Hand-over note: folding camera quadcopter

I visited a consumer electronics brand that sells toys and gadgets under its own name and has them made under contract. They want a beginner's foldable quadcopter with brushless motors and a live picture on the phone. Most buyers are parents and first-time pilots. The hand controller is a separate job.

What they asked for:

- 100,000 a year, at no more than 30 dollars ex works with its battery.
- Folded, propellers included, it goes into their existing pouch: 190 x 145 x 65 mm inside. It folds by hand, and the arms must stay open in flight.
- Under 250 g ready to fly, so that it stays in the lightest class in most of their markets.
- 13 minutes of hover on one charge. At half charge it still needs at least a quarter more thrust than its weight.
- It holds its height and place by itself, indoors too, where there is no satellite reception.
- The main camera gives 1080p, and the pilot can tilt it in flight from level to straight down.
- Radio control and picture reach 100 m in the open.
- A beginner must see at dusk which end is the front.
- The battery comes out without tools and charges through USB Micro-B, because they already pack that lead.
- A broken propeller blade can be changed at home with a small screwdriver.

It will be flown in living rooms and gardens, in dry weather only. It will be landed badly. Their test house pushes 10 N upward on one foot for a hard landing, and 20 N upward under the camera for a landing on a stone. Nothing may break in either test.

They don't expect cinema pictures at this price. They do expect few returns, and they want the same craft in the shops for several seasons, so tooling can be spread over the volume.

# The design

## What thirteen minutes asks of rotor and cell

The parts come to 195 g by their volumes, and wires, chips and solder to some 5 g more. So I reckon with 200 g, and each rotor carries 0.2 x 9.81 / 4 = 0.49 N in hover. The power for that falls as the rotor grows. I choose 135 mm: blade pins 4.5 mm from the axis and blades 63 mm long. Rotors of 100 mm would need about 1.35 times the power and cut the flight to under nine minutes.

Hover then takes about 27 W. One 1,600 mAh lithium-polymer cell, used to nine tenths, gives 1.6 x 0.9 x 3.7 = 5.3 Wh, or 0.196 h. That is 11.8 minutes, short of the thirteen. Two cells in series would halve the current, but 5 V from USB cannot charge them without a step-up converter, and they need balancing. The price aim settles on one cell.

## Folding a craft wider than its pouch

The motors stand 93 mm from the middle both ways, so the open craft is about 210 mm square before the blades. An arm hinged at the hull, 60 mm from the middle and 22 mm out, would be about 79 mm long. Folded, front and rear arms would overlap by 2 x (79 - 60) = 38 mm. They would need two heights and two sets of moulds.

Instead the body carries four fixed shoulders with the fold at their ends, at x ±67.2 and y ±52.8 mm. Only the outer 48 mm swings, through 122 degrees, until it lies along the body. The folded motors are then 38 mm apart, which leaves 14 mm between their 24 mm pods. All arms lie at one height, and because the arm is symmetrical, one set of moulds serves all four corners. The price is width: 2 x (52.8 + 12) = 130 mm.

Rigid propellers cannot fold with this. A blade reaches 67.5 mm, past the next hub at 38 mm. So each blade swings on its own pin. Spin throws the blades out, and in the pouch they lie back along the arm.

## Keeping an arm open

The arm's root ring turns on an 11 mm hollow post of the lower body. A collar of the upper shell enters the ring from above. The wires leave through the fold's axis, so folding hardly changes their length.

A rotor's reaction tries to fold its arm with 9.5 mN m at most. A greased acetal plunger with a 45 degree nose sits in a 0.9 mm notch of the post. Halfway out, its spring presses with about 11 N at 5 mm radius. That gives 55 mN m, and friction brings it to about 60. A friction hinge would be cheaper but loosens with wear. The shoulder's walls are the end stops.

For the landing test, 10 N acts on the foot 56.6 mm from the fold. The beam is weakest 2.4 mm from the fold axis, where the bore cuts its roof. There it sees at most 10 x (56.6 - 2.4) = 540 N mm, or about 14 MPa, against about 40 MPa for ABS. The ring pries the jaws apart: the upper one takes 10 x (56.6 + 8.2) / (6.7 + 8.2) = 43 N. Two shell screws stand 18 and 26 mm inboard of each fold axis, with ribs across the shoulder.

## Motors and propellers

Direct drive from a 1503 outrunner needs no gears. At 3,400 rpm a volt it gives 2.8 mN m an ampere. Hover takes 6.0 mN m at 6,850 rpm, against 6.4 rated. The current limit of 3.4 A allows 2.8 x 3.4 = 9.5, against a 9 mN m peak. Thrust follows speed squared, so 8,400 rpm gives (8,400 / 6,850)² = 1.5 times the weight on a well-charged cell. I estimate 1.28 on a half-used one. Two 2 x 5 mm ball bearings carry each shaft.

Hubs, caps and blades are nylon, which takes knocks. Two screws clamp the cap onto the hub's pins and leave the blades 0.2 mm of freedom. Taking out those two screws frees a broken blade.

## A camera that tilts but is not stabilised

A stabilised mount needs more motors, a sensor and a controller, and the price does not carry it. One 2 g servo inside the camera head tilts it through 90 degrees. It gives 15 mN m at its peak. A head of about 6 g needs well under 1 mN m, and the rest is for bending the leads. A clutch in the servo slips at 20 mN m.

The head hangs in a yoke under the nose. With 20 N from below, two props bear on the nose floor 14.1 mm behind the tilt axis, and the yoke's screws sit 6.5 mm further back. They pull 20 x 14.1 / 6.5 = 43 N together. Lugs on the head rest on the yoke when it is level, so a knock under the lens does not reach the gears.

## The battery is the rear belly

A pack behind a door needs the body's wall as well as its own. Here the pack's case forms the rear underside, its lid runs on rails under the deck, and a sprung latch holds it. It slides out 70 mm to the rear. The USB socket and charging board are inside, so the pack charges on its own. Blade contacts mate as it comes home, and a pocket in the body takes the push off their solder.

## Holding place, reach and lights

A downward camera with optical flow watches the floor, and a barometer under foam holds height. The flight board lies under the canopy. The video board lies behind the belly plate, among vents that dry use allows. The Wi-Fi aerial leaves through the belly plate, below the boards' copper; the radio's lies in the tail. The front arms show blue underneath and the rear arms red; the nose shows white ahead. With the craft below eye level and flying away, these alone would tell the pilot nothing: the arm lights face down and the white one points away. So a clear fin stands out of the canopy's tail, 3 mm thick, 9 mm long and about 5 mm high at its rear. It guides the light of a red lamp on the flight board, and its matt faces throw it behind, above and to both sides. A post of the lower body under the board takes knocks on the fin.

The nose camera runs on 3.3 V and the link to the video board on 5 V. The camera's plug has five ways and the link's four, so they cannot change places.

## Moulded for 100,000 a year

At this volume moulds pay, and ABS is cheap and tough enough for shells and arms. Walls are mostly 1.1 mm with draft. The windows and the tail light are polycarbonate. Foam pads are die-cut. Motors, servo, cameras, cell, connectors and screws are bought.

## Building and mending it

The lower body is the base. The belly plate comes first with the video board, then the yoke with its finished head, then the flight board. The arms drop onto their posts, and forks hold their wires clear of the screws. Nose light, lens, tail light and button follow, then the upper shell with twelve screws from below. Battery and propellers go on last. Changing a camera mount means opening the shell, then two screws and two plugs.

## Check against the brief

- Pouch: met; 168 x 130 x 55 mm over camera and blade tips, against 190 x 145 x 65 mm inside.
- Under 250 g: met at the reckoned 200 g; to be weighed.
- 13 minutes: missed; 11.8 by calculation at 200 g. Thirteen would allow 5.3 / 0.217 = 24.4 W, and so about 187 g. It has to be worked out how 13 g can leave the 95 g of ABS without failing the landing tests; the model doesn't have such lighter mouldings. Any added gram costs time.
- Thrust at half charge: 1.28 against 1.25, estimated, with almost no reserve; to be tested. It is modest in wind.
- Arms stay open: met; about 60 mN m against 9.5.
- Folding by hand: met; 60 / 48 = 1.25 N at the motor frees an arm.
- Holding height and place: to be tested, above all over plain floors.
- 1080p and tilt: met; a 1080p module, and 90 degrees from level to straight down. The picture will shake, which is the trade for price.
- 100 m reach: to be tested.
- Front seen at dusk: from below, blue marks the front and red the rear. When the craft is below eye level, the red fin marks the tail: it shows 3 x 5 = 15 mm² to the rear, 3 x 9 = 27 mm² upward and about 30 mm² to each side. How far off a beginner still sees the arm lights and the fin at dusk is to be tested.
- Battery and USB Micro-B: met. The contacts are rated 15 A and the peak is 14.9 A, so that margin is thin; how warm they get at full thrust has to be tested before release.
- Blade change: met, two screws.
- 10 N on a foot: beam met at about 14 MPa; leg, jaws and shell screws to be tested.
- 20 N under the camera: to be tested, above all at the nose floor.
- Dry use: met; the vents are open.
- 100,000 a year: not shown. Moulding suits it, but cavities, cycle times and assembly time have to be worked out, with 400,000 of each arm moulding a year.
- 30 dollars: not costed. One cell, one servo and shared arm moulds serve it. Bought parts, mouldings and assembly must be priced before moulds are ordered.
- Few returns, several seasons: open. The life of detent, latch and camera leads is to be tested, and suppliers must say how long they will make the bought parts.

design.py (build123d, millimetres) builds the pieces and their assembly, and ends with product, the parts list, where each made piece names the folder of its shop programs. Its other words: bodies: what moves as one, the first standing still; joins: how the copies of a body hold; joints: a tree, each at 0 in the pose drawn; stops: copies that meet at the end of a range; followers: pushed along until they touch; springs: their two ends; cables: drawn only; order: each copy with the way it comes from, and how far; show: about six seconds of the product at work; limbs: a latch, tab or flap that bends as part of its piece; yearly: how many are made in a year; spec: the ratings, loads, sizes and flows of such a product; drives: what moves each axis; tools: tool points with their payload; balances: it walks, flies, swims or balances. Part 1 of 3:

FILE: design.py
"""Folding brushless camera quadcopter.

Pieces are drawn in the craft's own frame: x toward the tail, y to its right, z up from its feet."""

import math
from functools import cache

from build123d import *


# ---- Mouldings and screws
WALL = 1.1
DRAFT = 1
PILOT = 1.1  # for thread-forming screws of 1.4
CLEAR = 1.6
HEAD_ROOM = 3.1  # counterbore for their heads
BOSS = 3.2
SEAT = 1.2  # plastic under a screw's head
M16, M16_CLEAR = 1.6, 1.8

# ---- Heights above the feet
BELLY = 11
DECK = 26  # underside of the shoulders, and roof of the battery bay
SPLIT = 33.5  # seam between the two shells
WAIST_TOP = 39.5
HEIGHT = 55
FLOOR = DECK + WALL
CEILING = WAIST_TOP - WALL

# ---- Body in plan
WAIST_Y = 28.2
WAIST_DRAFT, WAIST_CHAMFER = 3, 0.7
BULKHEAD_X = -59.5  # wall behind the camera
TAIL = [(69.5, 22), (71, 17), (71, 9), (67, 7), (67, 0)]  # with a notch for the battery latch
TAIL_ROOT_Y = 25.5
NOSE_X, NOSE_R = -84, 57
NOSE_ARCS = [(NOSE_R, 19), (9, 47), (46, 24)]  # radius and angle of front, corner and side
NOSE_FLOOR = SPLIT - SEAT
FIN = [(-41, 24.5), (-41, 31.2), (-18.2, 32.8), (-10.6, 24.5)]
RIM_W, RIM_H = 0.9, 0.8  # under the edge of nose and fins
SEAM_X, SEAM_GAP = -6, 0.2  # where the battery meets the belly
BELLY_Y, BELLY_R = 25.2, 4.5
TUB_X, TUB_NOSE_Y, TUB_TAPER_X = -53.5, 23, -28
SHOULDER_SCREWS = [(57.3, 37.6), (47.5, 35.5)]
NOSE_SCREW, FIN_SCREW = (-70, 22.4), (-26, 29.7)
LOCATORS = [-8, 12, 32]  # ribs that centre the upper shell
# Canopy: height, nose, tail and half width of each level
CANOPY = [(37, -81.3, 63.5, 25.8), (42, -78.5, 62, 25), (46.5, -72.5, 58, 23.4), (50.5, -62, 49, 20.6), (53.2, -49, 37, 16.8), (HEIGHT, -36, 25, 12)]
CANOPY_FORM = [(0.025, 0.55), (0.12, 0.9), (0.38, 1), (0.7, 0.97), (0.92, 0.83), (0.987, 0.48)]  # shares of length and half width
CROWN_VENT, CROWN_VENT_X, CROWN_VENT_PITCH = (12, 1.3), 10, 3.2
CABLE_SLOT, CABLE_SLOT_AT = (14.6, 5), (-67.6, -7)  # camera leads

# ---- Shoulders and folding arms; an arm's x runs from its knuckle to its motor
KNUCKLE_X, KNUCKLE_Y, KNUCKLE_R = 67.2, 52.8, 9.9
SWEEP = 58  # from the craft's long axis
SHOULDER_TAPER = (3, 5)  # outer and inner edge
FOLD = 180 - SWEEP
ARM = 48
ARM_Z, ARM_TOP = 28, 36
ARM_ROOT_Y, ARM_TIP_Y, ARM_EDGE_R = 9.7, 7.7, 1.4
RING_R, POST_R, FOLD_PLAY, END_PLAY = 8.2, 5.5, 0.12, 0.15
POST_TOP, POST_WALL, COLLAR_DEPTH, WIRE_GAP = 32.6, 2.2, 1.5, 6
# Fold detent, about 60 mN m: a greased plunger whose V nose lies in a notch of the post
NOTCH, DETENT_R, DETENT_FLANK, NOTCH_EDGE_R = 0.9, 1.2, 45, 0.6
SPRING_D, SPRING_WIRE, SPRING_COILS, SPRING_FITTED, SPRING_FREE = 3.2, 0.5, 5, 5.7, 7
SPRING_X, DETENT_Z = POST_R + 1, ARM_Z + WALL + SPRING_D / 2 + 0.05
PLUNGER_W, PLUNGER_H, PLUNGER_X, PLUNGER_EARS = 5, 4.1, (POST_R + 0.1, 11.2), (1, 6.4)
EAR_GAP = 0.5  # from the plunger's ears to their stops; more than the ring's play, so that the spring bears on the notch
WIRE_Z, MOTOR_WIRE, LIGHT_WIRE = 33.9, 0.8, 0.55
GUIDE_AT, GUIDE_SLOT, GUIDE_Z = 4.6, 2.7, ARM_TOP + 0.3  # fork on a shoulder's cross wall that keeps the wires in line with the collar's gap
GRIP_AT, GRIP_SLOT, GRIP_Z = (-19.5, -5.4), 1.55, 30.5  # fork that grips them below the seam, clear of the screws
WIRE_CLAMP, WIRE_CLAMP_X, ANVIL_Z = (5, 5, 4), 21.2, 34.6  # foam that presses the wires against a pad on the arm's roof, squeezed 30%
COVER_SCREW, COVER_SEAT_Z, COVER_END = (6.1, 5.5), ARM_Z + 1.4, 38.7  # under the knuckle and under the pod's cap
JAW_Z, BRACE = ARM_Z - 0.4, 1.3  # floor of the lower jaw, and the walls across a shoulder
POD_R, POD_TOP, MOTOR_PAD = 12, 37, 1.8
CAP_Z, CAP_RIM_Z, CAP_R = 22, 23.8, 11.6  # domed cap under the pod
CAP_SCREW, CAP_SEAT_Z = (2.8, 7.6), 24.4
LEG_ROOT, LEG_FOOT = (3.9, 9.8, 11.35), (6.6, 8, 11.05)  # inner face, width and outer radius, from the motor's axis
WINDOW_X, WINDOW = 23, (17, 6.5)
WINDOW_FLANGE, LIGHT_BOARD, BOARD_T = (19.2, 8.7), (16.6, 5.8), 1.0
LIGHT_Z = ARM_Z + 2 * WALL
LIGHT_PADS = [(3.4, -1), (5.6, -1)]
ARM_VENT, ARM_VENTS = (3, 1), [(20.7, 5.7), (26.6, 5.4), (32.5, 5.1)]
ARM_RIBS, BEAM_WALL = [17.7, 29.5], 2

# ---- Motor 1503, and propeller
MOTOR_D, MOTOR_H, MOTOR_BASE_D, MOTOR_BASE_H = 18.6, 10, 16.5, 2.4
STATOR_D, STATOR_H, STATOR_Z, TUBE_D = 15, 3, 4.9, 6
MOTOR_PCD, MOTOR_PILOT, SHAFT_D, MOTOR_WIRE_X = 10, 5.6, 2, -6.6
MOTOR_LEAD_SLOT = (2.6, 7.8)  # lets the motor's plug through the pod
BEARING_D, BEARING_H, BEARING_Z = 5, 2, (0, 5)  # MR52
BELL_TOP = 2.6
PIN_X, PIN_D, PIN_H, PIN_PLAY = 4.5, 3.6, 3.2, 0.22
EYE_R, EYE_H = 3.6, 3
HUB_T, HUB_CAP_T = 1.6, 1.5
HUB_Z = POD_TOP + MOTOR_H
BLADE_Z = HUB_Z + HUB_T + PIN_H / 2
# Blade: distance from the pin, leading edge, trailing edge, pitch angle, thickness, thickness at the edges
BLADE = [(1.5, 2.9, -2.9, 0, 2, 1.8), (7, 3.5, -3.9, 5, 1.8, 1.3), (16, 5.9, -7.8, 15, 1.3, 0.7), (27, 7.3, -10.4, 17, 1.1, 0.62),
         (38, 7.4, -10.2, 14, 0.95, 0.62), (48, 6.5, -8.3, 11, 0.85, 0.62), (57, 4.9, -5.4, 9, 0.75, 0.62), (63, 3.2, -2.9, 8, 0.7, 0.62)]
BLADE_TIP_R = 1.5
BLADE_SWING = (-127, 129.6)  # until it meets the other blade's eye
CAMBER, TOE_IN = 0.035, 12
# Rotors: side along x and y, hub angle, and the way each blade points
ROTORS = {"front left": (-1, -1, 0, -78, -110), "front right": (-1, 1, -19, -92, -93), "rear left": (1, -1, 75, 44, 6), "rear right": (1, 1, -85, 21, 105)}

# ---- Belly plate
PLATE_X0, PLATE_X1, PLATE_Y, PLATE_R, PLATE_GAP = -52, -9.6, 16.3, 2.5, 0.2
PLATE_SCREW, EAR_D, NAIL_NOTCH = (-45.1, 18), 4.6, (2.4, 11)
LEDGE = 1.3
TOE, TOE_Y, TOE_PLAY = (3.6, 5), 10, 0.05  # two toes hook over the belly's wall behind the plate
RIB_PITCH, RIB_W, RIB_H, RIB_OVERHANG, FLANK = 3, 1.7, 1, 1.5, 22
ROLL_R, ROLL_PITCH, SLIT = 3.8, 4.35, 1
SIDE_ROLL, CROSS_ROLL_X, ROLL_LENGTH = (-26.4, 12.2), -43.5, 18.8
LENS_X, PLINTH, LENS_BOSS_D, LENS_RING_D, LENS_HOLE = -27.5, (16, 10), 9.6, 7.2, 3
PLINTH_Z, LENS_Z = 9.4, 6
PLATE_VENT = (2.5, 1)
PLATE_VENTS = [(-49.9, 11.5), (-44.7, 11.5), (-38, 11.5), (-14.4, 12.4), (-12.8, 9.6), (-38, 6), (-16.4, 6), (-16.4, 0), (-38, 0), (-49.9, 6), (-49.9, 0)]
AERIAL_HOLE = (-15.2, 14.3)
VIDEO_BOARD, VIDEO_X, VIDEO_Z = (38, 28), -30.8, 16
VIDEO_SCREWS = [(-41.3, 11.7), (-41.3, -11.7), (-15, 3)]

# ---- Nose camera; the head's z looks forward from the tilt axis, its y down
TILT_X, TILT_Z, TILT = -76, 17, 90
HEAD, HEAD_R, HEAD_FACE = (27, 16), 3.2, (24, 11.6)
HEAD_BACK, HEAD_SEAM, HEAD_BEZEL, HEAD_FRONT = -13.4, -2.6, 3.9, 9.4
HEAD_BACK_R = 1.5
TILT_STOP, TILT_STOP_Z = (4.2, 1.8), (-9.4, -7.2)  # lugs that rest on the yoke when the camera is level
HEAD_SCREWS, HEAD_SEAT_Z = [(-9.3, -4.9), (9.3, 4.9)], -7
LEAD_HOLE_AT, LEAD_HOLE = (-7.5, 2.5), (8.3, 3.2)  # lets the leads' plugs through
PANE, PANE_T, PANE_R = (20, 8), 0.5, 2
SENSOR, SENSOR_H, BARREL_D, CAMERA_Z = 8.5, 3, 5.5, 3.3
SERVO_W, SERVO_BACK, SERVO_X0, SERVO_STEP_X, SERVO_X1 = 6.2, -10.4, -4.5, 6.4, 9.5
SERVO_SHAFT, SERVO_FLATS, SERVO_SHAFT_L, SERVO_GRIP = 3, 2.2, 3.2, 0.06
TRUNNION_D = 5
CHEEK_R, CHEEK_Y0, CHEEK_Y1, CUP_R = 7.8, 14, 19, 6.45
CHEEK_CAP = [(6.3, 20.2), (5, 20.4), (4.8, 21.3)]  # radius and y of its steps
YOKE_BAR, YOKE_END_Y, YOKE_Z = (-57, -53.6), 17.2, (11.4, 22.5)
YOKE_BEVEL = (1.2, 2.6)  # grows along each arm's lower edge
YOKE_SCREW, YOKE_FOOT = (-55.4, 15.55), (4.1, 2.95)
NOSE_LENS, LENS_CROWN, LENS_FLANGE_X, NOSE_LIGHT_X = (22, 3.5), 0.4, -81.25, -76.8

# ---- Battery
PACK_TAPER_X, PACK_TAIL = 43.4, [(62, 21), (8.5, 52)]  # radius and angle of the side's arc and the corner's
PACK_RIM = 24.6
PANEL_X, PANEL, PANEL_DEPTH, PANEL_RIBS = 28.3, (57.8, 31.4), 0.9, [2.6, 5.1, 10.2]
PANEL_DIMPLE, PANEL_DIMPLE_X = 1.6, 27.3
RAIL_X, RAIL_Y, RAIL_Z, RAIL_FLARE, LIP_Z = (-6, 44), 26.5, 22.1, 0.6, PACK_RIM - 0.1
RAIL_LIPS, LEAD_SLOPE = [(-4, 4, 0.6), (15, 23, 0.6), (31, RAIL_X[1], 1.5)], 3  # front, rear and lead-in of each lip, which flares 1 in 3 outward and downward
SLIDE_PAD, SLIDE_PAD_AT, SLIDE_PAD_H = (6, 3), (-1, 15), 0.15  # on the lid; they take up the play under the deck
CELL, CELL_X, PAD, PAD_R = (50, 40, 7), 36.5, (44, 26, 1), 2
CELL_Z = BELLY + WALL + PANEL_DEPTH + PAD[2]
LATCH_X, LATCH_END, LATCH_W, LATCH_T, BARB_X, BARB_H = 48, 70.2, 12, 2.2, 64.2, 1.1
LATCH_BAR = (9, 2.6)
PACK_TRAVEL, LATCH_SWING = 70, 5
CHARGER, CHARGER_X, CHARGER_Z, CHARGER_SCREWS = (14, 40), 2.6, 18, [(6, 17), (6, -17)]
POWER_W, POWER_H, POWER_DEPTH, BLADE_PITCH, POWER_BLADE = 10.4, 5.4, 5.3, 5, (6.2, 0.8, 3)
POWER_Z, POWER_X = CHARGER_Z + BOARD_T, -10
CELL_PADS, CHARGE_LAMP_AT = [(6.2, 8.4), (6.2, -2.8)], (0, 18.2)
USB_Y, USB = 11.5, (8.2, 3.2)  # USB Micro-B

# ---- Flight board and its connectors
FLIGHT_BOARD, FLIGHT_Z, FLIGHT_SCREW = (80, 44), 31, (12, 19)
FLIGHT_TOP, BOARD_R = FLIGHT_Z + BOARD_T, 2
ARM_SOCKET_AT, ARM_SOCKET, ARM_PLUG_W, ARM_PITCH = (36, 15.4), (6.2, 9.7, 2), 7.3, 1.5  # Molex Pico-Lock 504050, 3 ways
SH_DEPTH, SH_H, SH_OFFSET = 2.9, 4.25, 0.45  # JST SH, upright; its body stands off the middle of its pads
PLUG_GRIP = 0.04
LINK_AT, SERVO_AT, NOSE_LIGHT_AT, ARM_LIGHT_AT = (-36.5, 0), (-31.1, -3), (-31.1, 3.5), (36.5, 7.1)
BAROMETER_AT, BAROMETER_RING, BAROMETER_WELL, BAROMETER_FOAM = (0, 16.3), (10.6, 9.6, 1.5), (4.6, 3.6), (8, 7, 2)
VIDEO_LINK_AT, VIDEO_CAMERA_AT = (-46, 4.2), (-46, -4.2)
WIFI_AT, VIDEO_AERIAL_AT, RADIO_AERIAL_AT = (-29, 0), (-23.5, 4.5), (34, 3.1)
BUTTON_X, BUTTON_D, SWITCH_H, SWITCH_STEM, SWITCH_TRAVEL = 0, 8, 9.5, 3.5, 0.25
BUTTON_FLANGE_Z = HEIGHT - WALL - 0.5  # the gap takes up the tolerances of posts, board, switch and shell
TAIL_LAMP_AT, TAIL_LIGHT_T, TAIL_FIN_X, TAIL_FIN_TOP = (37.6, 0), 3, (43, 52), HEIGHT - 0.5  # red lamp on the board, and the fin that shows its light

MIN_Z = (Align.CENTER, Align.CENTER, Align.MIN)


# ---------------------------------------------------------------- shared features
def tan(degrees):
    return math.tan(math.radians(degrees))


def polar(radius, degrees, centre=(0, 0)):
    return centre[0] + radius * math.cos(math.radians(degrees)), centre[1] + radius * math.sin(math.radians(degrees))


def pair(*spots):
    """The spots and their mirror images across the craft."""
    return list(dict.fromkeys((x, side * y) for x, y in spots for side in (1, -1)))


def four(*spots):
    return pair(*spots, *((-x, y) for x, y in spots))


def drafted(outline, z0, z1, angle=DRAFT, true_at=None):
    """A prism on the outline from z0 to z1 that narrows by the angle toward z1; it has the outline's size at z0, or at true_at."""
    prism = Solid.extrude(outline.face().moved(Location((0, 0, z0))), (0, 0, z1 - z0))
    sides = [f for f in prism.faces() if abs(f.normal_at().Z) < 0.5]
    return prism.draft(sides, Plane((0, 0, z0 if true_at is None else true_at), z_dir=(0, 0, z1 - z0)), angle) if angle else prism


def pegs(spots, d, z0, z1, angle=0.0, mode=Mode.ADD):
    """A round boss or hole at each spot: d across at z0, widening by the angle toward z1."""
    with Locations(*[Location((x, y, z0), (0 if z1 > z0 else 180, 0, 0)) for x, y in spots]):
        if angle:
            Cone(d / 2, d / 2 + abs(z1 - z0) * tan(angle), abs(z1 - z0), align=MIN_Z, mode=mode)
        else:
            Cylinder(d / 2, abs(z1 - z0), align=MIN_Z, mode=mode)


def blocks(spots, size, z0, z1, angle=0.0, mode=Mode.ADD):
    """A rib or pocket at each spot: its size at z0, widening by the angle toward z1."""
    block = drafted(Face.make_rect(*size), z0, z1, -angle)
    with Locations(*spots):
        add(block, mode=mode)


def inset_by(inset):
    if inset:
        offset(amount=-inset, kind=Kind.INTERSECTION)


def arcs(start, heading, turns, inset):
    """Tangent arcs that bend to the right, each by its radius and angle; gives their end and its heading."""
    for radius, turn in turns:
        end = JernArc(start, polar(1, heading), radius - inset, -turn) @ 1
        start, heading = (end.X, end.Y), heading - turn
    return start, heading


def level(z):
    return Plane.XY.offset(z)


# ---------------------------------------------------------------- body
KNUCKLE = (KNUCKLE_X, KNUCKLE_Y)
SHELL_SCREWS = four(*SHOULDER_SCREWS) + pair(NOSE_SCREW, FIN_SCREW)
SHOULDER = Location((*KNUCKLE, 0), SWEEP)  # the rear right one; +y is the side that the arm folds to


def at_shoulders(shape):
    """A feature drawn in an arm's frame, at all four knuckles."""
    right = shape.moved(SHOULDER)
    rear = [right, right.mirror(Plane.XZ)]
    return rear + [s.mirror(Plane.YZ) for s in rear]


def waist_plan(inset=0):
    """The hull with its four shoulders."""
    outer_way, inner_way = SWEEP + SHOULDER_TAPER[0], SWEEP - SHOULDER_TAPER[1]
    outer, tip, inner = (polar(KNUCKLE_R, a, KNUCKLE) for a in (outer_way - 90, SWEEP, inner_way + 90))
    inner_root = (inner[0] - (inner[1] - WAIST_Y) / tan(inner_way), WAIST_Y)
    tail_root = (outer[0] - (outer[1] - TAIL_ROOT_Y) / tan(outer_way), TAIL_ROOT_Y)
    nose_root = (BULKHEAD_X, outer[1] - (outer[0] + BULKHEAD_X) * tan(outer_way))
    ahead = lambda p: (-p[0], p[1])
    with BuildSketch() as plan:
        with BuildLine():
            Polyline((BULKHEAD_X, 0), nose_root, ahead(outer))
            ThreePointArc(ahead(outer), ahead(tip), ahead(inner))
            Polyline(ahead(inner), ahead(inner_root), inner_root, inner)
            ThreePointArc(inner, tip, outer)
            Polyline(outer, tail_root, *TAIL, (BULKHEAD_X, 0))
        make_face()
        mirror(about=Plane.XZ)
        inset_by(inset)
    return plan.sketch


def nose_plan(inset=0):
    with BuildSketch() as plan:
        with BuildLine():
            (x, y), _ = arcs((NOSE_X + inset, 0), 90, NOSE_ARCS, inset)
            Polyline((x, y), (TUB_X + 3, y), (TUB_X + 3, 0), (NOSE_X + inset, 0))
        make_face()
        mirror(about=Plane.XZ)
    return plan.sketch


def fin_plan(side, inset=0):
    with BuildSketch() as plan:
        Polygon(*[(x, side * y) for x, y in FIN][::-side], align=None)
        inset_by(inset)
    return plan.sketch


def tub_plan(inset=0):
    back = SEAM_X - SEAM_GAP / 2
    with BuildSketch() as plan:
        with BuildLine():
            Polyline((TUB_X, TUB_NOSE_Y), (TUB_X, 0), (back, 0), (back, BELLY_Y), (TUB_TAPER_X, BELLY_Y))
            TangentArc((TUB_TAPER_X, BELLY_Y), (TUB_X, TUB_NOSE_Y), tangent=(-1, 0))
        make_face()
        mirror(about=Plane.XZ)
        inset_by(inset)
    return plan.sketch


def plate_plan(grow=0):
    """The belly plate with its two ears."""
    with BuildSketch() as plan:
        with Locations(((PLATE_X0 + PLATE_X1) / 2, 0)):
            Rectangle(PLATE_X1 - PLATE_X0 + 2 * grow, 2 * (PLATE_Y + grow))
        fillet(plan.vertices().group_by(Axis.X)[-1], PLATE_R + grow)
        with Locations(*pair((PLATE_SCREW[0], PLATE_SCREW[1] - 1))):
            SlotCenterToCenter(2, EAR_D + 2 * grow, rotation=90)
    return plan.sketch


def recess_plan(grow):
    """The plate's recess in the belly, with a notch for a fingernail behind it."""
    with BuildSketch() as plan:
        add(plate_plan(grow))
        with Locations((PLATE_X1, 0)):
            RectangleRounded(2 * (NAIL_NOTCH[0] + grow) - 0.6, NAIL_NOTCH[1] + 2 * grow, 1.5)
    return plan.sketch


@cache
def lower_skin(inset=0):
    """The belly tub under the tray that carries the shoulders; with an inset, the room in them."""
    with BuildPart() as tub:
        add(drafted(tub_plan(inset), DECK + 2, BELLY + inset, DRAFT, true_at=PACK_RIM))
        fillet([e for e in tub.edges().group_by(Axis.Z)[0] if abs(e.center().Y) > 1], BELLY_R - inset)
    with BuildPart() as skin:
        add(drafted(waist_plan(inset), SPLIT, DECK + inset, WAIST_DRAFT))
        if not inset:
            chamfer(skin.edges().group_by(Axis.Z)[0], WAIST_CHAMFER)
        add(tub.part)
    return skin.part


def canopy(inset=0):
    levels = []
    for z, nose, tail, half in CANOPY:
        nose, tail, half = nose + inset, tail - inset, half - inset
        right = [(nose + along * (tail - nose), across * half) for along, across in CANOPY_FORM]
        ring = [(tail, 0), *right[::-1], (nose, 0), *((x, -y) for x, y in right)]
        levels.append(Wire([Edge.make_spline([(x, y, z - inset) for x, y in ring], periodic=True)]))
    return Solid.make_loft(levels)


@cache
def upper_skin(inset=0):
    """The canopy on the waist that carries the shoulders; with an inset, the room in them."""
    with BuildSketch() as plan:
        add([waist_plan(inset), nose_plan(inset), fin_plan(1, inset), fin_plan(-1, inset)])
    with BuildPart() as skin:
        add(drafted(plan.sketch, SPLIT, WAIST_TOP - inset, WAIST_DRAFT))
        if not inset:
            chamfer(skin.edges().group_by(Axis.Z)[-1], WAIST_CHAMFER)
        add(canopy(0.95 * inset))
    return skin.part


ARM_TAPER = math.degrees(math.atan2(ARM_ROOT_Y - ARM_TIP_Y, ARM))
HEEL = polar(ARM_ROOT_Y, FOLD + 90)
FOLDED_SIDE = Location((*HEEL, 0), FOLD - ARM_TAPER)  # x runs along the side of the folded arm, y toward the body


def jaw_opening(z):
    """Where a shoulder's wall is left off from z to the seam, for the arm to swing; the wall's two ends are its stops."""
    far = polar(32, FOLD - ARM_TAPER, HEEL)
    with BuildSketch() as plan:
        Polygon((0, -14), (14, -14), (14, far[1]), far, polar(4, FOLD - ARM_TAPER, HEEL), (0, 0), align=None)
    return drafted(plan.sketch, z, SPLIT + math.copysign(0.5, SPLIT - z), -DRAFT)


def rib(start, end, z0, z1, thick=BRACE):
    """A rib between two spots, its thickness at z0 and drafted toward z1."""
    middle, heading = [(a + b) / 2 for a, b in zip(start, end)], math.degrees(math.atan2(end[1] - start[1], end[0] - start[0]))
    return drafted(Face.make_rect(math.dist(start, end), thick), z0, z1, -DRAFT).moved(Location((*middle, 0), heading))


def cross_wall(start, z):
    """Closes a shoulder behind its jaw, and braces the stop of the folded arm."""
    return rib((start, 0.3 + BRACE / 2), (22, 0.3 + BRACE / 2), SPLIT, z).moved(FOLDED_SIDE)


def detent_v(point_r):
    """The V of the plunger's nose, and of a notch for it, with its point rounded."""
    apex, reach = POST_R - NOTCH + DETENT_R - DETENT_R / math.sin(math.radians(DETENT_FLANK)), PLUNGER_X[0]
    with BuildSketch() as v:
        Polygon((apex, 0), *pair((reach, (apex - reach) * tan(DETENT_FLANK))), align=None)
        fillet(v.vertices().sort_by(Axis.X)[0], point_r)
    return v.sketch


def fold_post():
    """The post that an arm turns on, with a thrust collar and a notch for the detent at each end of the fold."""
    with BuildSketch() as plan:
        Circle(POST_R)
        add([detent_v(DETENT_R - 0.4).rotate(Axis.Z, angle) for angle in (0, FOLD)], mode=Mode.SUBTRACT)
        fillet([v for v in plan.vertices() if math.hypot(v.X, v.Y) > POST_R - 0.01], NOTCH_EDGE_R)
    with BuildPart() as post:
        add(drafted(plan.sketch, ARM_Z - END_PLAY, POST_TOP, 0.5))
        chamfer(post.edges().group_by(Axis.Z)[-1], 0.3)
        pegs([(0, 0)], 2 * RING_R, DECK + WALL / 2, ARM_Z - END_PLAY)
        pegs([(0, 0)], 2 * (POST_R - POST_WALL), FLOOR, POST_TOP, DRAFT, Mode.SUBTRACT)
    return post.part


def wire_fork(slot, root, floor, top):
    """Two prongs with a lead-in, for wires that run along x."""
    with BuildPart() as fork:
        blocks([(0, 0)], (BRACE - 0.2, slot + 2 * WALL), top, root, 0.5)
        with BuildSketch(Plane.YZ):
            side = [(slot / 2, floor), (slot / 2 + 0.04, top - 0.5), (slot / 2 + 0.3, top)]
            Polygon(*side, *[(-y, z) for y, z in side[::-1]], align=None)
        extrude(amount=BRACE, both=True, mode=Mode.SUBTRACT)
    return fork.part


GUIDE = FOLDED_SIDE * Location((GUIDE_AT, 0.3 + BRACE / 2, 0), 90)  # in both forks x points toward the body
GRIP = Location((*GRIP_AT, 0), 180)


def fold_collar():
    """The upper bearing of an arm: a collar, open toward the body so that the wires leave on the fold's axis."""
    with BuildPart() as collar:
        pegs([(0, 0)], 2 * (POST_R + 1.2), ARM_TOP + END_PLAY, CEILING + WALL / 2)
        pegs([(0, 0)], 2 * POST_R, ARM_TOP + END_PLAY, ARM_TOP - COLLAR_DEPTH)
        chamfer(collar.edges().group_by(Axis.Z)[0], 0.3)
        pegs([(0, 0)], 2 * (POST_R - WALL - 0.3), CEILING, SPLIT, DRAFT, Mode.SUBTRACT)
        blocks([(-POST_R, 0)], (POST_R + 1, WIRE_GAP), CEILING, SPLIT, DRAFT, Mode.SUBTRACT)
    return collar.part


def power_notch():
    """The way of the power plug's blades down through deck and rear wall."""
    face = POWER_X + POWER_DEPTH / 2
    return drafted(Face.make_rect(POWER_BLADE[0] + 0.8, BLADE_PITCH + 2).moved(Pos(face + POWER_BLADE[0] / 2, 0)), POWER_Z + 0.9, FLOOR + 1, -DRAFT)


def plug_pocket():
    """Backs the power plug against the battery's push, as the tub's rear wall does against its pull, so that its solder takes neither."""
    front, back, width = POWER_X - POWER_DEPTH / 2 - 0.05, SEAM_X - WALL / 2 - 0.3, POWER_W + 0.3
    with BuildPart() as pocket:
        blocks([((front - WALL + back) / 2, 0)], (back - front + WALL, width + 2 * WALL), DECK, BELLY + 1.5 * WALL, 0.5)
        add(drafted(Face.make_rect(2 * (back - front), width).moved(Pos(back, 0)), BELLY, DECK, -0.5, true_at=POWER_Z), mode=Mode.SUBTRACT)
        add(under_pocket(), mode=Mode.SUBTRACT)
    return pocket.part


def under_pocket():
    """The room for the video board under the pocket's front wall."""
    return drafted(Face.make_rect(8, POWER_W + 4).moved(Pos(PLATE_X1 - LEDGE - 4, 0)), BELLY, POWER_Z, true_at=BELLY + 2 * WALL)


def rail_plan():
    front, rear = RAIL_X
    face = [(front, RAIL_Y), (rear - LEAD_SLOPE * RAIL_LIPS[-1][2], RAIL_Y), (rear, RAIL_Y + RAIL_FLARE)]
    with BuildSketch() as plan:
        Polygon(*face, *[(x, y + WALL) for x, y in face[::-1]], align=None)
    return plan.sketch


def lip_plan(front, rear, lead, grow=0):
    edge, root = RAIL_Y - WALL - grow, RAIL_Y + WALL - 0.2
    with BuildSketch() as plan:
        Polygon((front - grow, edge), (rear - LEAD_SLOPE * lead, edge), (rear + grow, edge + lead), (rear + grow, root), (front - grow, root), align=None)
    return plan.sketch


def both_sides(*shapes):
    return [*shapes, *(shape.mirror(Plane.XZ) for shape in shapes)]


def lip_windows():
    """The room over each lip, open through the deck for the mould; its floor falls toward the tail, to lift the battery onto the lip."""
    windows = []
    for front, rear, lead in RAIL_LIPS:
        with BuildPart() as window:
            with BuildSketch(Plane.XZ):
                Polygon((front - 1, LIP_Z), (rear - (LEAD_SLOPE + 1) * lead, LIP_Z), (rear - lead, LIP_Z - lead), (rear + 1, LIP_Z - lead), (rear + 1, JAW_Z), (front - 1, JAW_Z), align=None)
            extrude(amount=-WAIST_Y)
            add(drafted(lip_plan(front, rear, lead, 0.2), RAIL_Z, FLOOR, 0), mode=Mode.INTERSECT)
            add(drafted(rail_plan(), RAIL_Z, FLOOR, 0), mode=Mode.SUBTRACT)
        windows.append(window.part)
    return both_sides(*windows)


def make_lower_body():
    screws = four(*SHOULDER_SCREWS)
    with BuildPart() as ledge:  # for the belly plate; it is left off where the plate's toes lie
        add(drafted(recess_plan(WALL + 0.7), BELLY + 2 * WALL, BELLY, 0))
        blocks(pair((PLATE_X1, TOE_Y)), (2 * TOE[0], TOE[1] + 0.4), BELLY + WALL, BELLY + 2 * WALL, mode=Mode.SUBTRACT)
    with BuildPart() as room:
        add(lower_skin(WALL))
        pegs(screws, HEAD_ROOM + 2.1, SPLIT, DECK, DRAFT, Mode.SUBTRACT)
        # shoulders: a thick floor in the jaw, a cross wall behind it, and ribs from there to the bosses and from them to the wall
        add(at_shoulders(drafted(Face.make_rect(40, 26), JAW_Z, DECK, 0).moved(FOLDED_SIDE * Pos(6, -12.2))), mode=Mode.SUBTRACT)
        for brace in (cross_wall(-7, DECK), rib((-12.4, 0.3), (-17, 0.3), SPLIT, DECK), rib((-25, 9), (-24.7, 12.3), SPLIT, DECK, 3)):
            add(at_shoulders(brace), mode=Mode.SUBTRACT)
        blocks(pair(*[((BULKHEAD_X + TUB_X) / 2 + 0.5, YOKE_SCREW[1] + dy) for dy in (-2.6, 2.6)]), (TUB_X - BULKHEAD_X + 0.6, 1), SPLIT, DECK, 0.5, Mode.SUBTRACT)  # over the yoke's feet
        pegs([*four(FLIGHT_SCREW), TAIL_LAMP_AT], BOSS - 0.2, FLIGHT_Z, BELLY, 0.55, Mode.SUBTRACT)  # the last bears the board under the tail light
        add([ledge.part, plug_pocket()], mode=Mode.SUBTRACT)
        pegs(pair(PLATE_SCREW), BOSS + 0.4, BELLY + 6.2, BELLY, DRAFT, Mode.SUBTRACT)
    with BuildPart() as body:
        for plan in (nose_plan, lambda inset: fin_plan(1, inset), lambda inset: fin_plan(-1, inset)):
            add(drafted(plan(0), NOSE_FLOOR - RIM_H, SPLIT, 0))
            add(drafted(plan(RIM_W), NOSE_FLOOR - RIM_H, NOSE_FLOOR, 0), mode=Mode.SUBTRACT)
        add(lower_skin())
        add(room.part, mode=Mode.SUBTRACT)
        # knuckles, and the forks that hold the arms' wires until the upper shell is on
        add(at_shoulders(jaw_opening(JAW_Z)), mode=Mode.SUBTRACT)
        add(at_shoulders(fold_post()))
        add(at_shoulders(wire_fork(GUIDE_SLOT, SPLIT, GUIDE_Z, CEILING - 0.2).moved(GUIDE)))
        add(at_shoulders(wire_fork(GRIP_SLOT, FLOOR, GRIP_Z, SPLIT + 1).moved(GRIP)))
        # battery rails
        add(both_sides(drafted(rail_plan(), LIP_Z, DECK + 0.9, 0), drafted(rail_plan(), LIP_Z, RAIL_Z), *[drafted(lip_plan(*lip), LIP_Z, RAIL_Z, 0) for lip in RAIL_LIPS]))
        add(lip_windows(), mode=Mode.SUBTRACT)
        add(power_notch(), mode=Mode.SUBTRACT)
        blocks(pair((SEAM_X - 0.3, 18)), (0.6 + SEAM_GAP - 0.04, 5), PACK_RIM - 1, DECK + 0.5)  # the battery's stops
        blocks([(BARB_X - 1.6, 0)], (3.5, LATCH_W - 2), DECK, FLOOR, mode=Mode.SUBTRACT)  # the latch's catch
        blocks(pair(*[(x, WAIST_Y - WALL - 0.9) for x in LOCATORS]), (1, 1.6), SPLIT + 1.3, DECK + 0.5, 0.5)
        blocks(pair(*[(x, WAIST_Y - WALL - 0.2) for x in LOCATORS]), (1, 1), SPLIT, DECK + 0.9, 0.5)
        # belly plate's recess and opening
        add(drafted(recess_plan(PLATE_GAP), BELLY, BELLY + WALL, 0), mode=Mode.SUBTRACT)
        with BuildSketch(level(BELLY)):
            with Locations(((PLATE_X0 + PLATE_X1) / 2, 0)):
                RectangleRounded(PLATE_X1 - PLATE_X0 - 2 * LEDGE, 2 * (PLATE_Y - LEDGE), 1.5)
        extrude(amount=2 * WALL, mode=Mode.SUBTRACT)
        blocks(pair((BULKHEAD_X - 1.5, YOKE_SCREW[1] + 2.6)), (14, 1), SPLIT, SPLIT + 3)  # carry the nose floor over the yoke's props
        # nose: way for the camera's leads, and slotted posts for the light board
        with BuildSketch(level(NOSE_FLOOR)):
            with Locations(CABLE_SLOT_AT):
                SlotOverall(*CABLE_SLOT)
        extrude(amount=SEAT, mode=Mode.SUBTRACT)
        blocks(pair((NOSE_LIGHT_X - 1.15, LIGHT_BOARD[0] / 2 - 0.3)), (4.4, 3), SPLIT, SPLIT + 3)
        blocks([(NOSE_LIGHT_X - BOARD_T / 2, 0)], (BOARD_T + 0.2, LIGHT_BOARD[0] + 0.3), SPLIT, SPLIT + 3, mode=Mode.SUBTRACT)
        # screws
        pegs(screws, HEAD_ROOM, SPLIT - SEAT, DECK, DRAFT, Mode.SUBTRACT)
        pegs(SHELL_SCREWS, CLEAR, SPLIT - SEAT, SPLIT, mode=Mode.SUBTRACT)
        pegs(pair(YOKE_SCREW), CLEAR, DECK, FLOOR, mode=Mode.SUBTRACT)
        pegs(four(FLIGHT_SCREW), PILOT, FLIGHT_Z, FLIGHT_Z - 3.8, mode=Mode.SUBTRACT)
        pegs(pair(PLATE_SCREW), PILOT, BELLY, BELLY + 6.2, mode=Mode.SUBTRACT)
    return body.part


def lens_notch():
    return drafted(Face.make_rect(6, NOSE_LENS[0]).moved(Location((NOSE_X, 0))), SPLIT + NOSE_LENS[1], SPLIT - 0.5, -DRAFT)


def make_upper_shell():
    with BuildPart() as room:
        add(upper_skin(WALL))
        pegs(SHELL_SCREWS, BOSS, SPLIT, WAIST_TOP + 4, DRAFT, Mode.SUBTRACT)
        blocks(pair((FIN_SCREW[0], FIN_SCREW[1] + 1.4)), (BOSS - 0.4, 2), SPLIT, WAIST_TOP, DRAFT, Mode.SUBTRACT)
        for brace in (cross_wall(7.5, WAIST_TOP), rib((-4.8, 4), (-17.4, 0.8), SPLIT, WAIST_TOP)):  # beside the wires' way
            add(at_shoulders(brace), mode=Mode.SUBTRACT)
    with BuildPart() as shell:
        add(upper_skin())
        add(room.part, mode=Mode.SUBTRACT)
        add(at_shoulders(jaw_opening(ARM_TOP + 2 * END_PLAY)), mode=Mode.SUBTRACT)
        add(at_shoulders(fold_collar()))
        add(lens_notch(), mode=Mode.SUBTRACT)
        pegs(SHELL_SCREWS, PILOT, SPLIT, CEILING, mode=Mode.SUBTRACT)
        pegs([(BUTTON_X, 0)], BUTTON_D + 0.4, HEIGHT - 2, HEIGHT, mode=Mode.SUBTRACT)
        blocks([(sum(TAIL_FIN_X) / 2, 0)], (TAIL_FIN_X[1] - TAIL_FIN_X[0] + 0.4, TAIL_LIGHT_T + 0.4), HEIGHT - 9, HEIGHT, mode=Mode.SUBTRACT)  # the tail light's slot
        with BuildSketch(level(HEIGHT)):
            with Locations((CROWN_VENT_X + 2, 0), (-2 * CROWN_VENT_X, 0)):
                with GridLocations(0, CROWN_VENT_PITCH, 1, 5):
                    SlotOverall(*CROWN_VENT)
        extrude(amount=-2, mode=Mode.SUBTRACT)
    return shell.part


def make_nose_lens():
    """A plano-convex bar in the notch of the nose; its flange lies between the shell's wall and the light board's posts."""
    width, high = NOSE_LENS[0] - 0.2, NOSE_LENS[1] - 0.1
    face, back = NOSE_X + 0.1, LENS_FLANGE_X + 1
    with BuildPart() as lens:
        with BuildSketch(Plane.XZ):
            with BuildLine():
                ThreePointArc((face + LENS_CROWN, SPLIT), (face, SPLIT + high / 2), (face + LENS_CROWN, SPLIT + high))
                Polyline((face + LENS_CROWN, SPLIT + high), (back, SPLIT + high), (back, SPLIT), (face + LENS_CROWN, SPLIT))
            make_face()
        revolve(axis=Axis((NOSE_X + NOSE_R, 0, 0), (0, 0, 1)))
        blocks([(back - 3, 0)], (6, width), SPLIT - 1, HEIGHT, mode=Mode.INTERSECT)
        blocks([(back - 0.5, 0)], (1, width + 2.6), SPLIT, SPLIT + high + 0.9)
    return lens.part


def make_power_button():
    """Its hollow stem stands on the switch's plunger; the flange keeps it under the crown."""
    plunger = FLIGHT_TOP + SWITCH_H
    under = BUTTON_FLANGE_Z
    with BuildPart() as button:
        pegs([(0, 0)], BUTTON_D, under, HEIGHT - 0.2)
        chamfer(button.edges().group_by(Axis.Z)[-1], 0.3)
        pegs([(0, 0)], BUTTON_D + 2.4, under, under - SEAT)
        pegs([(0, 0)], SWITCH_STEM + 2.3, plunger - 2.8, under - SEAT, 0.5)
        pegs([(0, 0)], SWITCH_STEM + 0.15, plunger - 2.8, plunger, mode=Mode.SUBTRACT)
        pegs([(0, 0)], SWITCH_STEM - 0.9, plunger, under - 0.3, -0.5, Mode.SUBTRACT)
    return button.part


def make_tail_light():
    """A clear guide over the red lamp on the flight board; its matt fin stands out of the canopy, and its shoulder stays under the roof."""
    x, (front, rear) = TAIL_LAMP_AT[0], TAIL_FIN_X
    shoulder = TAIL_FIN_TOP - 5
    with BuildPart() as guide:
        with BuildSketch(Plane.XZ) as side:
            Polygon((x - 4, FLIGHT_TOP), (x + 2.2, FLIGHT_TOP), (rear, TAIL_FIN_TOP - 7.5), (rear, TAIL_FIN_TOP), (front, TAIL_FIN_TOP), (front, shoulder), (front - 2.5, shoulder), align=None)
            fillet(side.vertices().group_by(Axis.Y)[-1], 1.5)
        extrude(amount=TAIL_LIGHT_T / 2, both=True)
        blocks([TAIL_LAMP_AT], (2.6, TAIL_LIGHT_T + 1), FLIGHT_TOP, FLIGHT_TOP + 1, mode=Mode.SUBTRACT)  # room for the lamp
    return guide.part


def roll(radius, length):
    """Half of a round-ended roll along x, under the belly plate."""
    with BuildPart() as half:
        Cylinder(radius, length, rotation=(0, 90, 0))
        fillet(half.edges().filter_by(GeomType.CIRCLE), radius - ROLL_R + 1.6)
        split(bisect_by=Plane.XY, keep=Keep.BOTTOM)
    return half.part.moved(Location((0, 0, BELLY)))


ROLLS = [Location((x, y, 0)) for x, y in pair(SIDE_ROLL)] + [Location((CROSS_ROLL_X, 0, 0), 90)]


def make_belly_plate():
    top, lens = BELLY + WALL, [(LENS_X, 0)]
    with BuildSketch() as lugs:
        with Locations(*lens):
            SlotOverall(PLINTH[0] + 1, 6, rotation=90)
    with BuildPart() as plate:
        add(drafted(plate_plan(), BELLY, top, 0))
        blocks(pair((PLATE_X1 + 0.1, TOE_Y)), TOE, top, top + WALL)
        blocks(pair((PLATE_X1 + TOE[0] / 2, TOE_Y)), TOE, top, top + TOE_PLAY, mode=Mode.SUBTRACT)
        blocks([((PLATE_X0 - RIB_OVERHANG + PLATE_X1) / 2, (k - 2.5) * RIB_PITCH) for k in range(6)], (PLATE_X1 - PLATE_X0 + RIB_OVERHANG, RIB_W), BELLY, BELLY - RIB_H, -FLANK)
        # boss of the downward camera: plinth, block, lugs and ring
        blocks(lens, PLINTH, BELLY, PLINTH_Z, -FLANK / 2)
        blocks(lens, (PLINTH[1] + 1, PLINTH[1] + 1), BELLY, PLINTH_Z - 0.8, -FLANK / 2)
        add(drafted(lugs.sketch, BELLY, PLINTH_Z - 0.3, FLANK / 2))
        pegs(pair((LENS_X, 5.7)), 3, PLINTH_Z, PLINTH_Z - 2, -FLANK / 2)
        pegs(lens, LENS_BOSS_D, PLINTH_Z - 0.8, LENS_Z + 0.6, -FLANK / 4)
        pegs(lens, LENS_RING_D, LENS_Z + 0.6, LENS_Z, -FLANK)
        blocks(lens, (PLINTH[0] - 2 * WALL, PLINTH[1] - 2 * WALL), PLINTH_Z + WALL, top, mode=Mode.SUBTRACT)
        pegs(lens, BARREL_D + 1.3, LENS_Z + 1.6, top, DRAFT, Mode.SUBTRACT)
        pegs(lens, LENS_HOLE, LENS_Z, top, mode=Mode.SUBTRACT)
        # three hollow rolls, slit for air
        with Locations(*ROLLS):
            add(roll(ROLL_R, ROLL_LENGTH))
            add(roll(ROLL_R - 1, ROLL_LENGTH - 2), mode=Mode.SUBTRACT)
            blocks([(0, 0)], (ROLL_LENGTH - 2, 2 * ROLL_R - 2), BELLY, top, mode=Mode.SUBTRACT)
            blocks([((k - 1.5) * ROLL_PITCH, 0) for k in range(4)], (SLIT, 2 * ROLL_R), BELLY, BELLY - ROLL_R, 0.5, Mode.SUBTRACT)
        with BuildSketch(level(top)):
            with Locations(*pair(*PLATE_VENTS)):
                SlotOverall(*PLATE_VENT)
            with Locations(AERIAL_HOLE):
                Circle(0.65)
        extrude(amount=-WALL, mode=Mode.SUBTRACT)
        pegs(pair(PLATE_SCREW), CLEAR, BELLY, top, mode=Mode.SUBTRACT)
        pegs(VIDEO_SCREWS, BOSS, VIDEO_Z, top, DRAFT)
        pegs(VIDEO_SCREWS, PILOT, VIDEO_Z, top - 0.1, mode=Mode.SUBTRACT)
    return plate.part


# ---------------------------------------------------------------- folding arm
MOTOR = (ARM, 0)
CAP_SCREWS = pair((ARM + CAP_SCREW[0], CAP_SCREW[1]))
COVER_SCREWS = pair(COVER_SCREW)
MOTOR_SCREWS = [polar(MOTOR_PCD / 2, a) for a in (0, 120, 240)]


def beam_plan(inset=0):
    """Root ring and tapered beam; the step beside the ring is the stop of the open arm."""
    with BuildSketch() as plan:
        Polygon((0, -ARM_ROOT_Y), (ARM, -ARM_TIP_Y), (ARM, ARM_TIP_Y), (0, ARM_ROOT_Y), align=None)
        Circle(RING_R)
        inset_by(inset)
    return plan.sketch


@cache
def arm_skin(inset=0):
    with BuildPart() as pod:
        pegs([MOTOR], 2 * (POD_R - inset), ARM_Z, POD_TOP - inset, -DRAFT)
        if not inset:
            fillet(pod.edges().group_by(Axis.Z)[-1], 0.8)
    with BuildPart() as skin:
        add(drafted(beam_plan(inset), ARM_Z, ARM_TOP - inset))
        if not inset:
            fillet([e for e in skin.edges().group_by(Axis.Z)[-1] if e.length > ARM / 2 and e.geom_type == GeomType.LINE], ARM_EDGE_R)
        add(pod.part)
    return skin.part


def make_arm_beam():
    roof, ledge = POD_TOP - MOTOR_PAD, ARM_Z + WALL
    with BuildPart() as lining:  # thickens the walls above the cover, which lies on it
        add(drafted(beam_plan(WALL / 2), ledge, ARM_TOP, 0))
        add(drafted(beam_plan(BEAM_WALL), ledge, ARM_TOP), mode=Mode.SUBTRACT)
        blocks([MOTOR], (2 * (ARM - COVER_END) + 1.4, 2 * POD_R), ledge, ARM_TOP, -DRAFT, Mode.SUBTRACT)
        pegs(COVER_SCREWS, HEAD_ROOM + 2.3, ledge, COVER_SEAT_Z + SEAT, mode=Mode.SUBTRACT)
    with BuildPart() as room:
        add(arm_skin(WALL))
        add(lining.part, mode=Mode.SUBTRACT)
        blocks([(-RING_R, 0)], (2 * (RING_R + BEAM_WALL + 0.3), 4 * RING_R), ARM_Z, ARM_TOP, DRAFT, Mode.SUBTRACT)  # the ring is solid behind the post
        pegs([MOTOR], 2 * POD_R, roof, POD_TOP, mode=Mode.SUBTRACT)
        pegs(CAP_SCREWS, BOSS, ledge, POD_TOP, DRAFT, Mode.SUBTRACT)
        pegs(COVER_SCREWS, BOSS, COVER_SEAT_Z + SEAT, ARM_TOP, DRAFT, Mode.SUBTRACT)
        blocks(pair((COVER_SCREW[0], COVER_SCREW[1] + 1.5)), (BOSS - 0.4, 2.4), COVER_SEAT_Z + SEAT, ARM_TOP, 0.5, Mode.SUBTRACT)
        blocks(pair(*[(x, 5.4) for x in ARM_RIBS]), (1, 6), LIGHT_Z + BOARD_T, ARM_TOP, 0.5, Mode.SUBTRACT)  # keep the light board down
        blocks([(SPRING_X + SPRING_FITTED / 2, 0)], (SPRING_FITTED + 1, 1), ledge + PLUNGER_H + 0.15, ARM_TOP, 0.5, Mode.SUBTRACT)  # keeps the detent's plunger down
        blocks([(WIRE_CLAMP_X, 0)], (WIRE_CLAMP[0] + 0.4, WIRE_CLAMP[1] + 1), ANVIL_Z, ARM_TOP, mode=Mode.SUBTRACT)
    with BuildPart() as beam:
        add(arm_skin())
        add(room.part, mode=Mode.SUBTRACT)
        pegs([(0, 0)], 2 * (POST_R + FOLD_PLAY), ARM_TOP, ARM_Z, 0.5, Mode.SUBTRACT)
        pegs([MOTOR], MOTOR_PILOT + 0.2, roof, POD_TOP, mode=Mode.SUBTRACT)
        pegs([(ARM + x, y) for x, y in MOTOR_SCREWS], M16_CLEAR, roof, POD_TOP, mode=Mode.SUBTRACT)
        with BuildSketch(level(roof)):
            with Locations((ARM + MOTOR_WIRE_X, 0)):
                RectangleRounded(*MOTOR_LEAD_SLOT, 0.6)
        extrude(amount=MOTOR_PAD, mode=Mode.SUBTRACT)
        pegs(CAP_SCREWS, PILOT, ARM_Z, CAP_SEAT_Z + 9, mode=Mode.SUBTRACT)
        pegs(COVER_SCREWS, PILOT, COVER_SEAT_Z, ARM_TOP - WALL, mode=Mode.SUBTRACT)
    return beam.part


def leg(inset=0):
    """A hollow leg, flat inside and rounded to the pod outside."""
    ends = []
    for z, (flat, width, radius) in ((inset, LEG_FOOT), (CAP_RIM_Z + 0.6 + inset, LEG_ROOT)):
        flat, half, radius = ARM + flat + inset, width / 2 - inset, radius - 1.65 * inset
        corner = ARM + math.sqrt(radius**2 - half**2)
        with BuildSketch(level(z)) as end:
            with BuildLine():
                Polyline((corner, half), (flat, half), (flat, -half), (corner, -half))
                ThreePointArc((corner, -half), (ARM + radius, 0), (corner, half))
            make_face()
            fillet(end.vertices(), 0.4)
        ends.append(end.sketch.face().outer_wire())
    return Solid.make_loft(ends, ruled=True)


def pod_dome(inset=0):
    top = ARM_Z + WALL * bool(inset)
    rim, crown = (CAP_R - inset - 0.9 * (inset > WALL / 2), CAP_RIM_Z + inset), (0, CAP_Z + inset)
    with BuildPart() as cap:
        with BuildSketch(Plane.XZ) as profile:
            with BuildLine():
                Polyline(crown, (0, top), (rim[0] + 0.25, top), rim)
                TangentArc(crown, rim, tangent=(1, 0))
            make_face()
            if not inset:
                fillet(profile.vertices().sort_by_distance((*rim, 0))[0], 0.7)
        revolve(axis=Axis.Z)
    return cap.part.moved(Location((*MOTOR, 0)))

def make_pod_cap():
    """Closes the pod over the motor's screws and carries the leg; its rim holds down the end of the arm's cover."""
    top = ARM_Z + WALL
    with BuildPart() as room:
        add([pod_dome(WALL), leg(WALL)])
        pegs(CAP_SCREWS, HEAD_ROOM + 1.9, CAP_SEAT_Z + SEAT, CAP_Z, DRAFT, Mode.SUBTRACT)
        pegs(CAP_SCREWS, BOSS + 0.6, top, CAP_Z, DRAFT, Mode.SUBTRACT)
    with BuildPart() as cap:
        add([pod_dome(), leg()])
        with BuildSketch(level(ARM_Z)):  # spigot
            with Locations(MOTOR):
                Circle(POD_R - WALL - 0.1)
            Rectangle(2 * (ARM - 2), 2 * POD_R, mode=Mode.SUBTRACT)
        extrude(amount=WALL)
        with BuildSketch(Plane.XZ):  # cove at the leg's root
            with Locations((ARM + LEG_ROOT[0], CAP_Z)):
                Polygon((0.5, -0.9), (0.5, 0.9), (-0.9, 0.9), (-0.15, -0.05), align=None)
        extrude(amount=LEG_ROOT[1] / 2 - 0.6, both=True)
        add(room.part, mode=Mode.SUBTRACT)
        pegs(CAP_SCREWS, HEAD_ROOM, CAP_SEAT_Z, CAP_Z, mode=Mode.SUBTRACT)
        pegs(CAP_SCREWS, CLEAR, CAP_SEAT_Z, top, mode=Mode.SUBTRACT)
    return cap.part


def make_arm_cover():
    """Closes the beam from below, inside its rim, and completes its bearing on the post.

    The plunger is laid in its channel with the spring slack, pushed back and down; then its ears stand behind two stops, which hold it loaded until the arm is on its post."""
    top, channel, guide_h = ARM_Z + WALL, PLUNGER_W + 0.2, 3
    ears, spring_end = PLUNGER_X[1] - PLUNGER_EARS[0], SPRING_X + SPRING_FITTED
    stop = ears - EAR_GAP
    slack = ears - (SPRING_FREE - SPRING_FITTED) - 0.25  # where the ears lie before the spring is loaded
    with BuildPart() as cover:
        with BuildSketch(level(ARM_Z)):
            add(beam_plan(WALL + 0.1))
            with Locations((COVER_END, 0)):
                Rectangle(COVER_END - BEAM_WALL - 0.45, 2 * ARM_ROOT_Y, align=(Align.MAX, Align.CENTER), mode=Mode.INTERSECT)
        extrude(amount=WALL)
        blocks([((KNUCKLE_R + WINDOW_X) / 2, 0)], (WINDOW_X - KNUCKLE_R, 2.4), ARM_Z, ARM_Z - 0.25)  # bead from the knuckle to the window
        pegs(COVER_SCREWS, HEAD_ROOM + 1.9, top, COVER_SEAT_Z + SEAT)
        blocks([((POST_R - 1 + slack) / 2, 0)], (slack - POST_R + 1, channel + 2 * WALL), top, top + guide_h)
        blocks([((slack + spring_end) / 2, 0)], (spring_end - slack + 2 * WALL, PLUNGER_EARS[1] + 0.2 + 2 * WALL), top, top + guide_h)
        for x, floor in ((slack, top + guide_h / 2), (stop, top)):
            blocks([((x + spring_end) / 2, 0)], (spring_end - x, PLUNGER_EARS[1] + 0.2), floor, top + guide_h, mode=Mode.SUBTRACT)
        blocks([(stop / 2, 0)], (stop, channel), top, top + guide_h, mode=Mode.SUBTRACT)
        blocks([(spring_end + WALL / 2, 0)], (WALL, PLUNGER_W), top + guide_h, top + PLUNGER_H - 0.2, -DRAFT)  # raises the spring's seat
        pegs([(0, 0)], 2 * (POST_R + FOLD_PLAY), ARM_Z, top + guide_h, 0.5, Mode.SUBTRACT)
        with BuildSketch(level(top)):
            with Locations((WINDOW_X, 0)):
                SlotOverall(WINDOW[0] + 0.2, WINDOW[1] + 0.2)
            with Locations(*pair(*ARM_VENTS)):
                SlotOverall(*ARM_VENT)
        extrude(amount=-2 * WALL, mode=Mode.SUBTRACT)
        pegs(COVER_SCREWS, HEAD_ROOM, COVER_SEAT_Z, ARM_Z, mode=Mode.SUBTRACT)
        pegs(COVER_SCREWS, CLEAR, COVER_SEAT_Z, COVER_SEAT_Z + SEAT, mode=Mode.SUBTRACT)
    return cover.part


def foam_pad(size, radius):
    with BuildPart() as pad:
        with BuildSketch():
            RectangleRounded(*size[:2], radius)
        extrude(amount=size[2])
    return pad.part


def make_wire_clamp():
    return foam_pad(WIRE_CLAMP, PAD_R / 2)


def make_light_window():
    """A cup in the arm's cover; its flange holds the light board."""
    face = ARM_Z - 0.1
    with BuildPart() as window:
        with BuildSketch(level(face)):
            SlotOverall(*WINDOW)
        extrude(amount=ARM_Z + WALL - face)
        fillet(window.edges().group_by(Axis.Z)[0], 0.4)
        with BuildSketch(level(ARM_Z + WALL)):
            SlotOverall(*WINDOW_FLANGE)
        extrude(amount=WALL + BOARD_T)
        with BuildSketch(level(LIGHT_Z)):
            SlotOverall(LIGHT_BOARD[0] + 0.2, LIGHT_BOARD[1] + 0.2)
        extrude(amount=BOARD_T, mode=Mode.SUBTRACT)
        with BuildSketch(level(LIGHT_Z)):
            SlotOverall(WINDOW[0] - 2.1, WINDOW[1] - 2.1)
        extrude(amount=face + 1.05 - LIGHT_Z, mode=Mode.SUBTRACT)
    return window.part


def make_detent_spring():
    with BuildPart() as spring:
        pegs([(0, 0)], SPRING_D, 0, SPRING_FITTED)
        pegs([(0, 0)], SPRING_D - 2 * SPRING_WIRE, 0, SPRING_FITTED, mode=Mode.SUBTRACT)
    return spring.part


def make_detent_plunger():
    """z runs from the fold's axis along the arm, x down. The V nose bears over its whole height, and the pocket holds the spring."""
    front, back = PLUNGER_X
    floor = DETENT_Z - ARM_Z - WALL - 0.05
    middle = [(floor - PLUNGER_H / 2, 0)]
    with BuildPart() as plunger:
        blocks(middle, (PLUNGER_H, PLUNGER_W), back, front, -0.5)
        blocks(middle, (PLUNGER_H - 0.1, PLUNGER_EARS[1]), back, back - PLUNGER_EARS[0])
        with BuildSketch(Plane((floor - 0.05, 0, 0), x_dir=(0, 0, 1), z_dir=(-1, 0, 0))):
            add(detent_v(DETENT_R))
        extrude(amount=PLUNGER_H - 0.1)
        with BuildSketch(Plane.XZ):  # lead-in, for putting the arm on its post
            Polygon((floor - 0.5, POST_R - NOTCH), (floor, POST_R - NOTCH), (floor, POST_R - NOTCH + 0.3), align=None)
        extrude(amount=PLUNGER_W, both=True, mode=Mode.SUBTRACT)
        pegs([(0, 0)], SPRING_D + 0.1, SPRING_X, back, 0.5, Mode.SUBTRACT)
        blocks([(floor, 0)], (floor, SPRING_D - 0.6), SPRING_X, back, 0.5, Mode.SUBTRACT)
    return plunger.part


# ---------------------------------------------------------------- propeller
PINS = [(PIN_X, 0), (-PIN_X, 0)]


def blade_points(x, lead, trail, pitch):
    """Trailing edge, middle and leading edge of the blade's camber line."""
    bow = CAMBER * (lead - trail) * (pitch > 0)
    return [Vector(x, y, y * tan(pitch) + rise) for y, rise in ((trail, -bow / 2), ((lead + trail) / 2, bow / 2), (lead, -bow / 2))]


@cache
def make_blade_ccw():
    """Turns anticlockwise seen from above the craft; x runs from its pin to its tip."""
    sections = []
    for *station, thick, edge in BLADE:
        over, under = ([p + Vector(0, 0, side * t / 2) for p, t in zip(blade_points(*station), (edge, thick, edge))] for side in (1, -1))
        sections.append(Wire([Edge.make_spline(over), Edge.make_line(over[2], under[2]), Edge.make_spline(under[::-1]), Edge.make_line(under[0], over[0])]))
    with BuildPart() as blade:
        add(Solid.make_loft(sections))
        fillet(blade.edges().group_by(Axis.X)[-1].sort_by(SortBy.LENGTH)[:2], BLADE_TIP_R)
        Cylinder(EYE_R, EYE_H)
        Cylinder((PIN_D + PIN_PLAY) / 2, EYE_H, mode=Mode.SUBTRACT)
    return blade.part


def make_blade_cw():
    with BuildPart() as blade:
        add(make_blade_ccw())
        mirror(about=Plane.XZ, mode=Mode.REPLACE)
    return blade.part


def make_hub():
    """Sits on the motor's shaft; the screws draw the cap onto its hollow pins, which leaves the blades free.

    Hub and cap guide each eye with 0.2 of play, so that a tip flaps 2 at most."""
    with BuildPart() as hub:
        with BuildSketch():
            SlotCenterToCenter(2 * PIN_X, 2 * EYE_R)
        extrude(amount=HUB_T)
        pegs(PINS, PIN_D, HUB_T, HUB_T + PIN_H + 0.4)
        chamfer(hub.edges().group_by(Axis.Z)[-1], 0.2)
        pegs(PINS, M16_CLEAR, 0, HUB_T + PIN_H + 0.4, mode=Mode.SUBTRACT)
        pegs([(0, 0)], SHAFT_D + 0.1, 0, HUB_T, mode=Mode.SUBTRACT)
    return hub.part


def make_hub_cap():
    with BuildPart() as cap:
        with BuildSketch():
            SlotCenterToCenter(2 * PIN_X, 2 * EYE_R)
        extrude(amount=HUB_CAP_T)
        fillet(cap.edges().group_by(Axis.Z)[-1], 0.7)
        pegs(PINS, PIN_D + 0.2, 0, 0.4, mode=Mode.SUBTRACT)
        pegs(PINS, M16_CLEAR, 0, HUB_CAP_T, mode=Mode.SUBTRACT)
    return cap.part


# ---------------------------------------------------------------- nose camera
def head_skin(stations, inset=0):
    wires = []
    for z, (width, height) in stations:
        with BuildSketch(level(z)) as section:
            RectangleRounded(width - 2 * inset, height - 2 * inset, HEAD_R - inset)
        wires.append(section.sketch.face().outer_wire())
    return Solid.make_loft(wires, ruled=True)


def head_front_skin(inset=0):
    lean = 2 * (HEAD_BEZEL - HEAD_SEAM) * tan(DRAFT)
    front = HEAD_FRONT - inset - PANE_T * bool(inset)
    share = (front - HEAD_BEZEL) / (HEAD_FRONT - HEAD_BEZEL)
    bezel = [size - lean for size in HEAD]
    return head_skin([(HEAD_SEAM, HEAD), (HEAD_BEZEL, bezel), (front, [b + share * (f - b) for b, f in zip(bezel, HEAD_FACE)])], inset)


def head_back_skin(inset=0):
    with BuildSketch() as plan:
        RectangleRounded(HEAD[0] - 2 * inset, HEAD[1] - 2 * inset, HEAD_R - inset)
    with BuildPart() as skin:
        add(drafted(plan.sketch, HEAD_SEAM, HEAD_BACK + inset))
        fillet(skin.edges().group_by(Axis.Z)[0], HEAD_BACK_R - inset)
    return skin.part


def trunnion_slot():
    """Half of the bearing in each side of the head; the back's rim closes it."""
    with BuildPart() as slot:
        with BuildSketch(Plane.YZ):
            with Locations((0, HEAD_SEAM)):
                SlotCenterToCenter(-2 * HEAD_SEAM, TRUNNION_D + 0.2, rotation=90)
        extrude(amount=HEAD[0], both=True)
    return slot.part
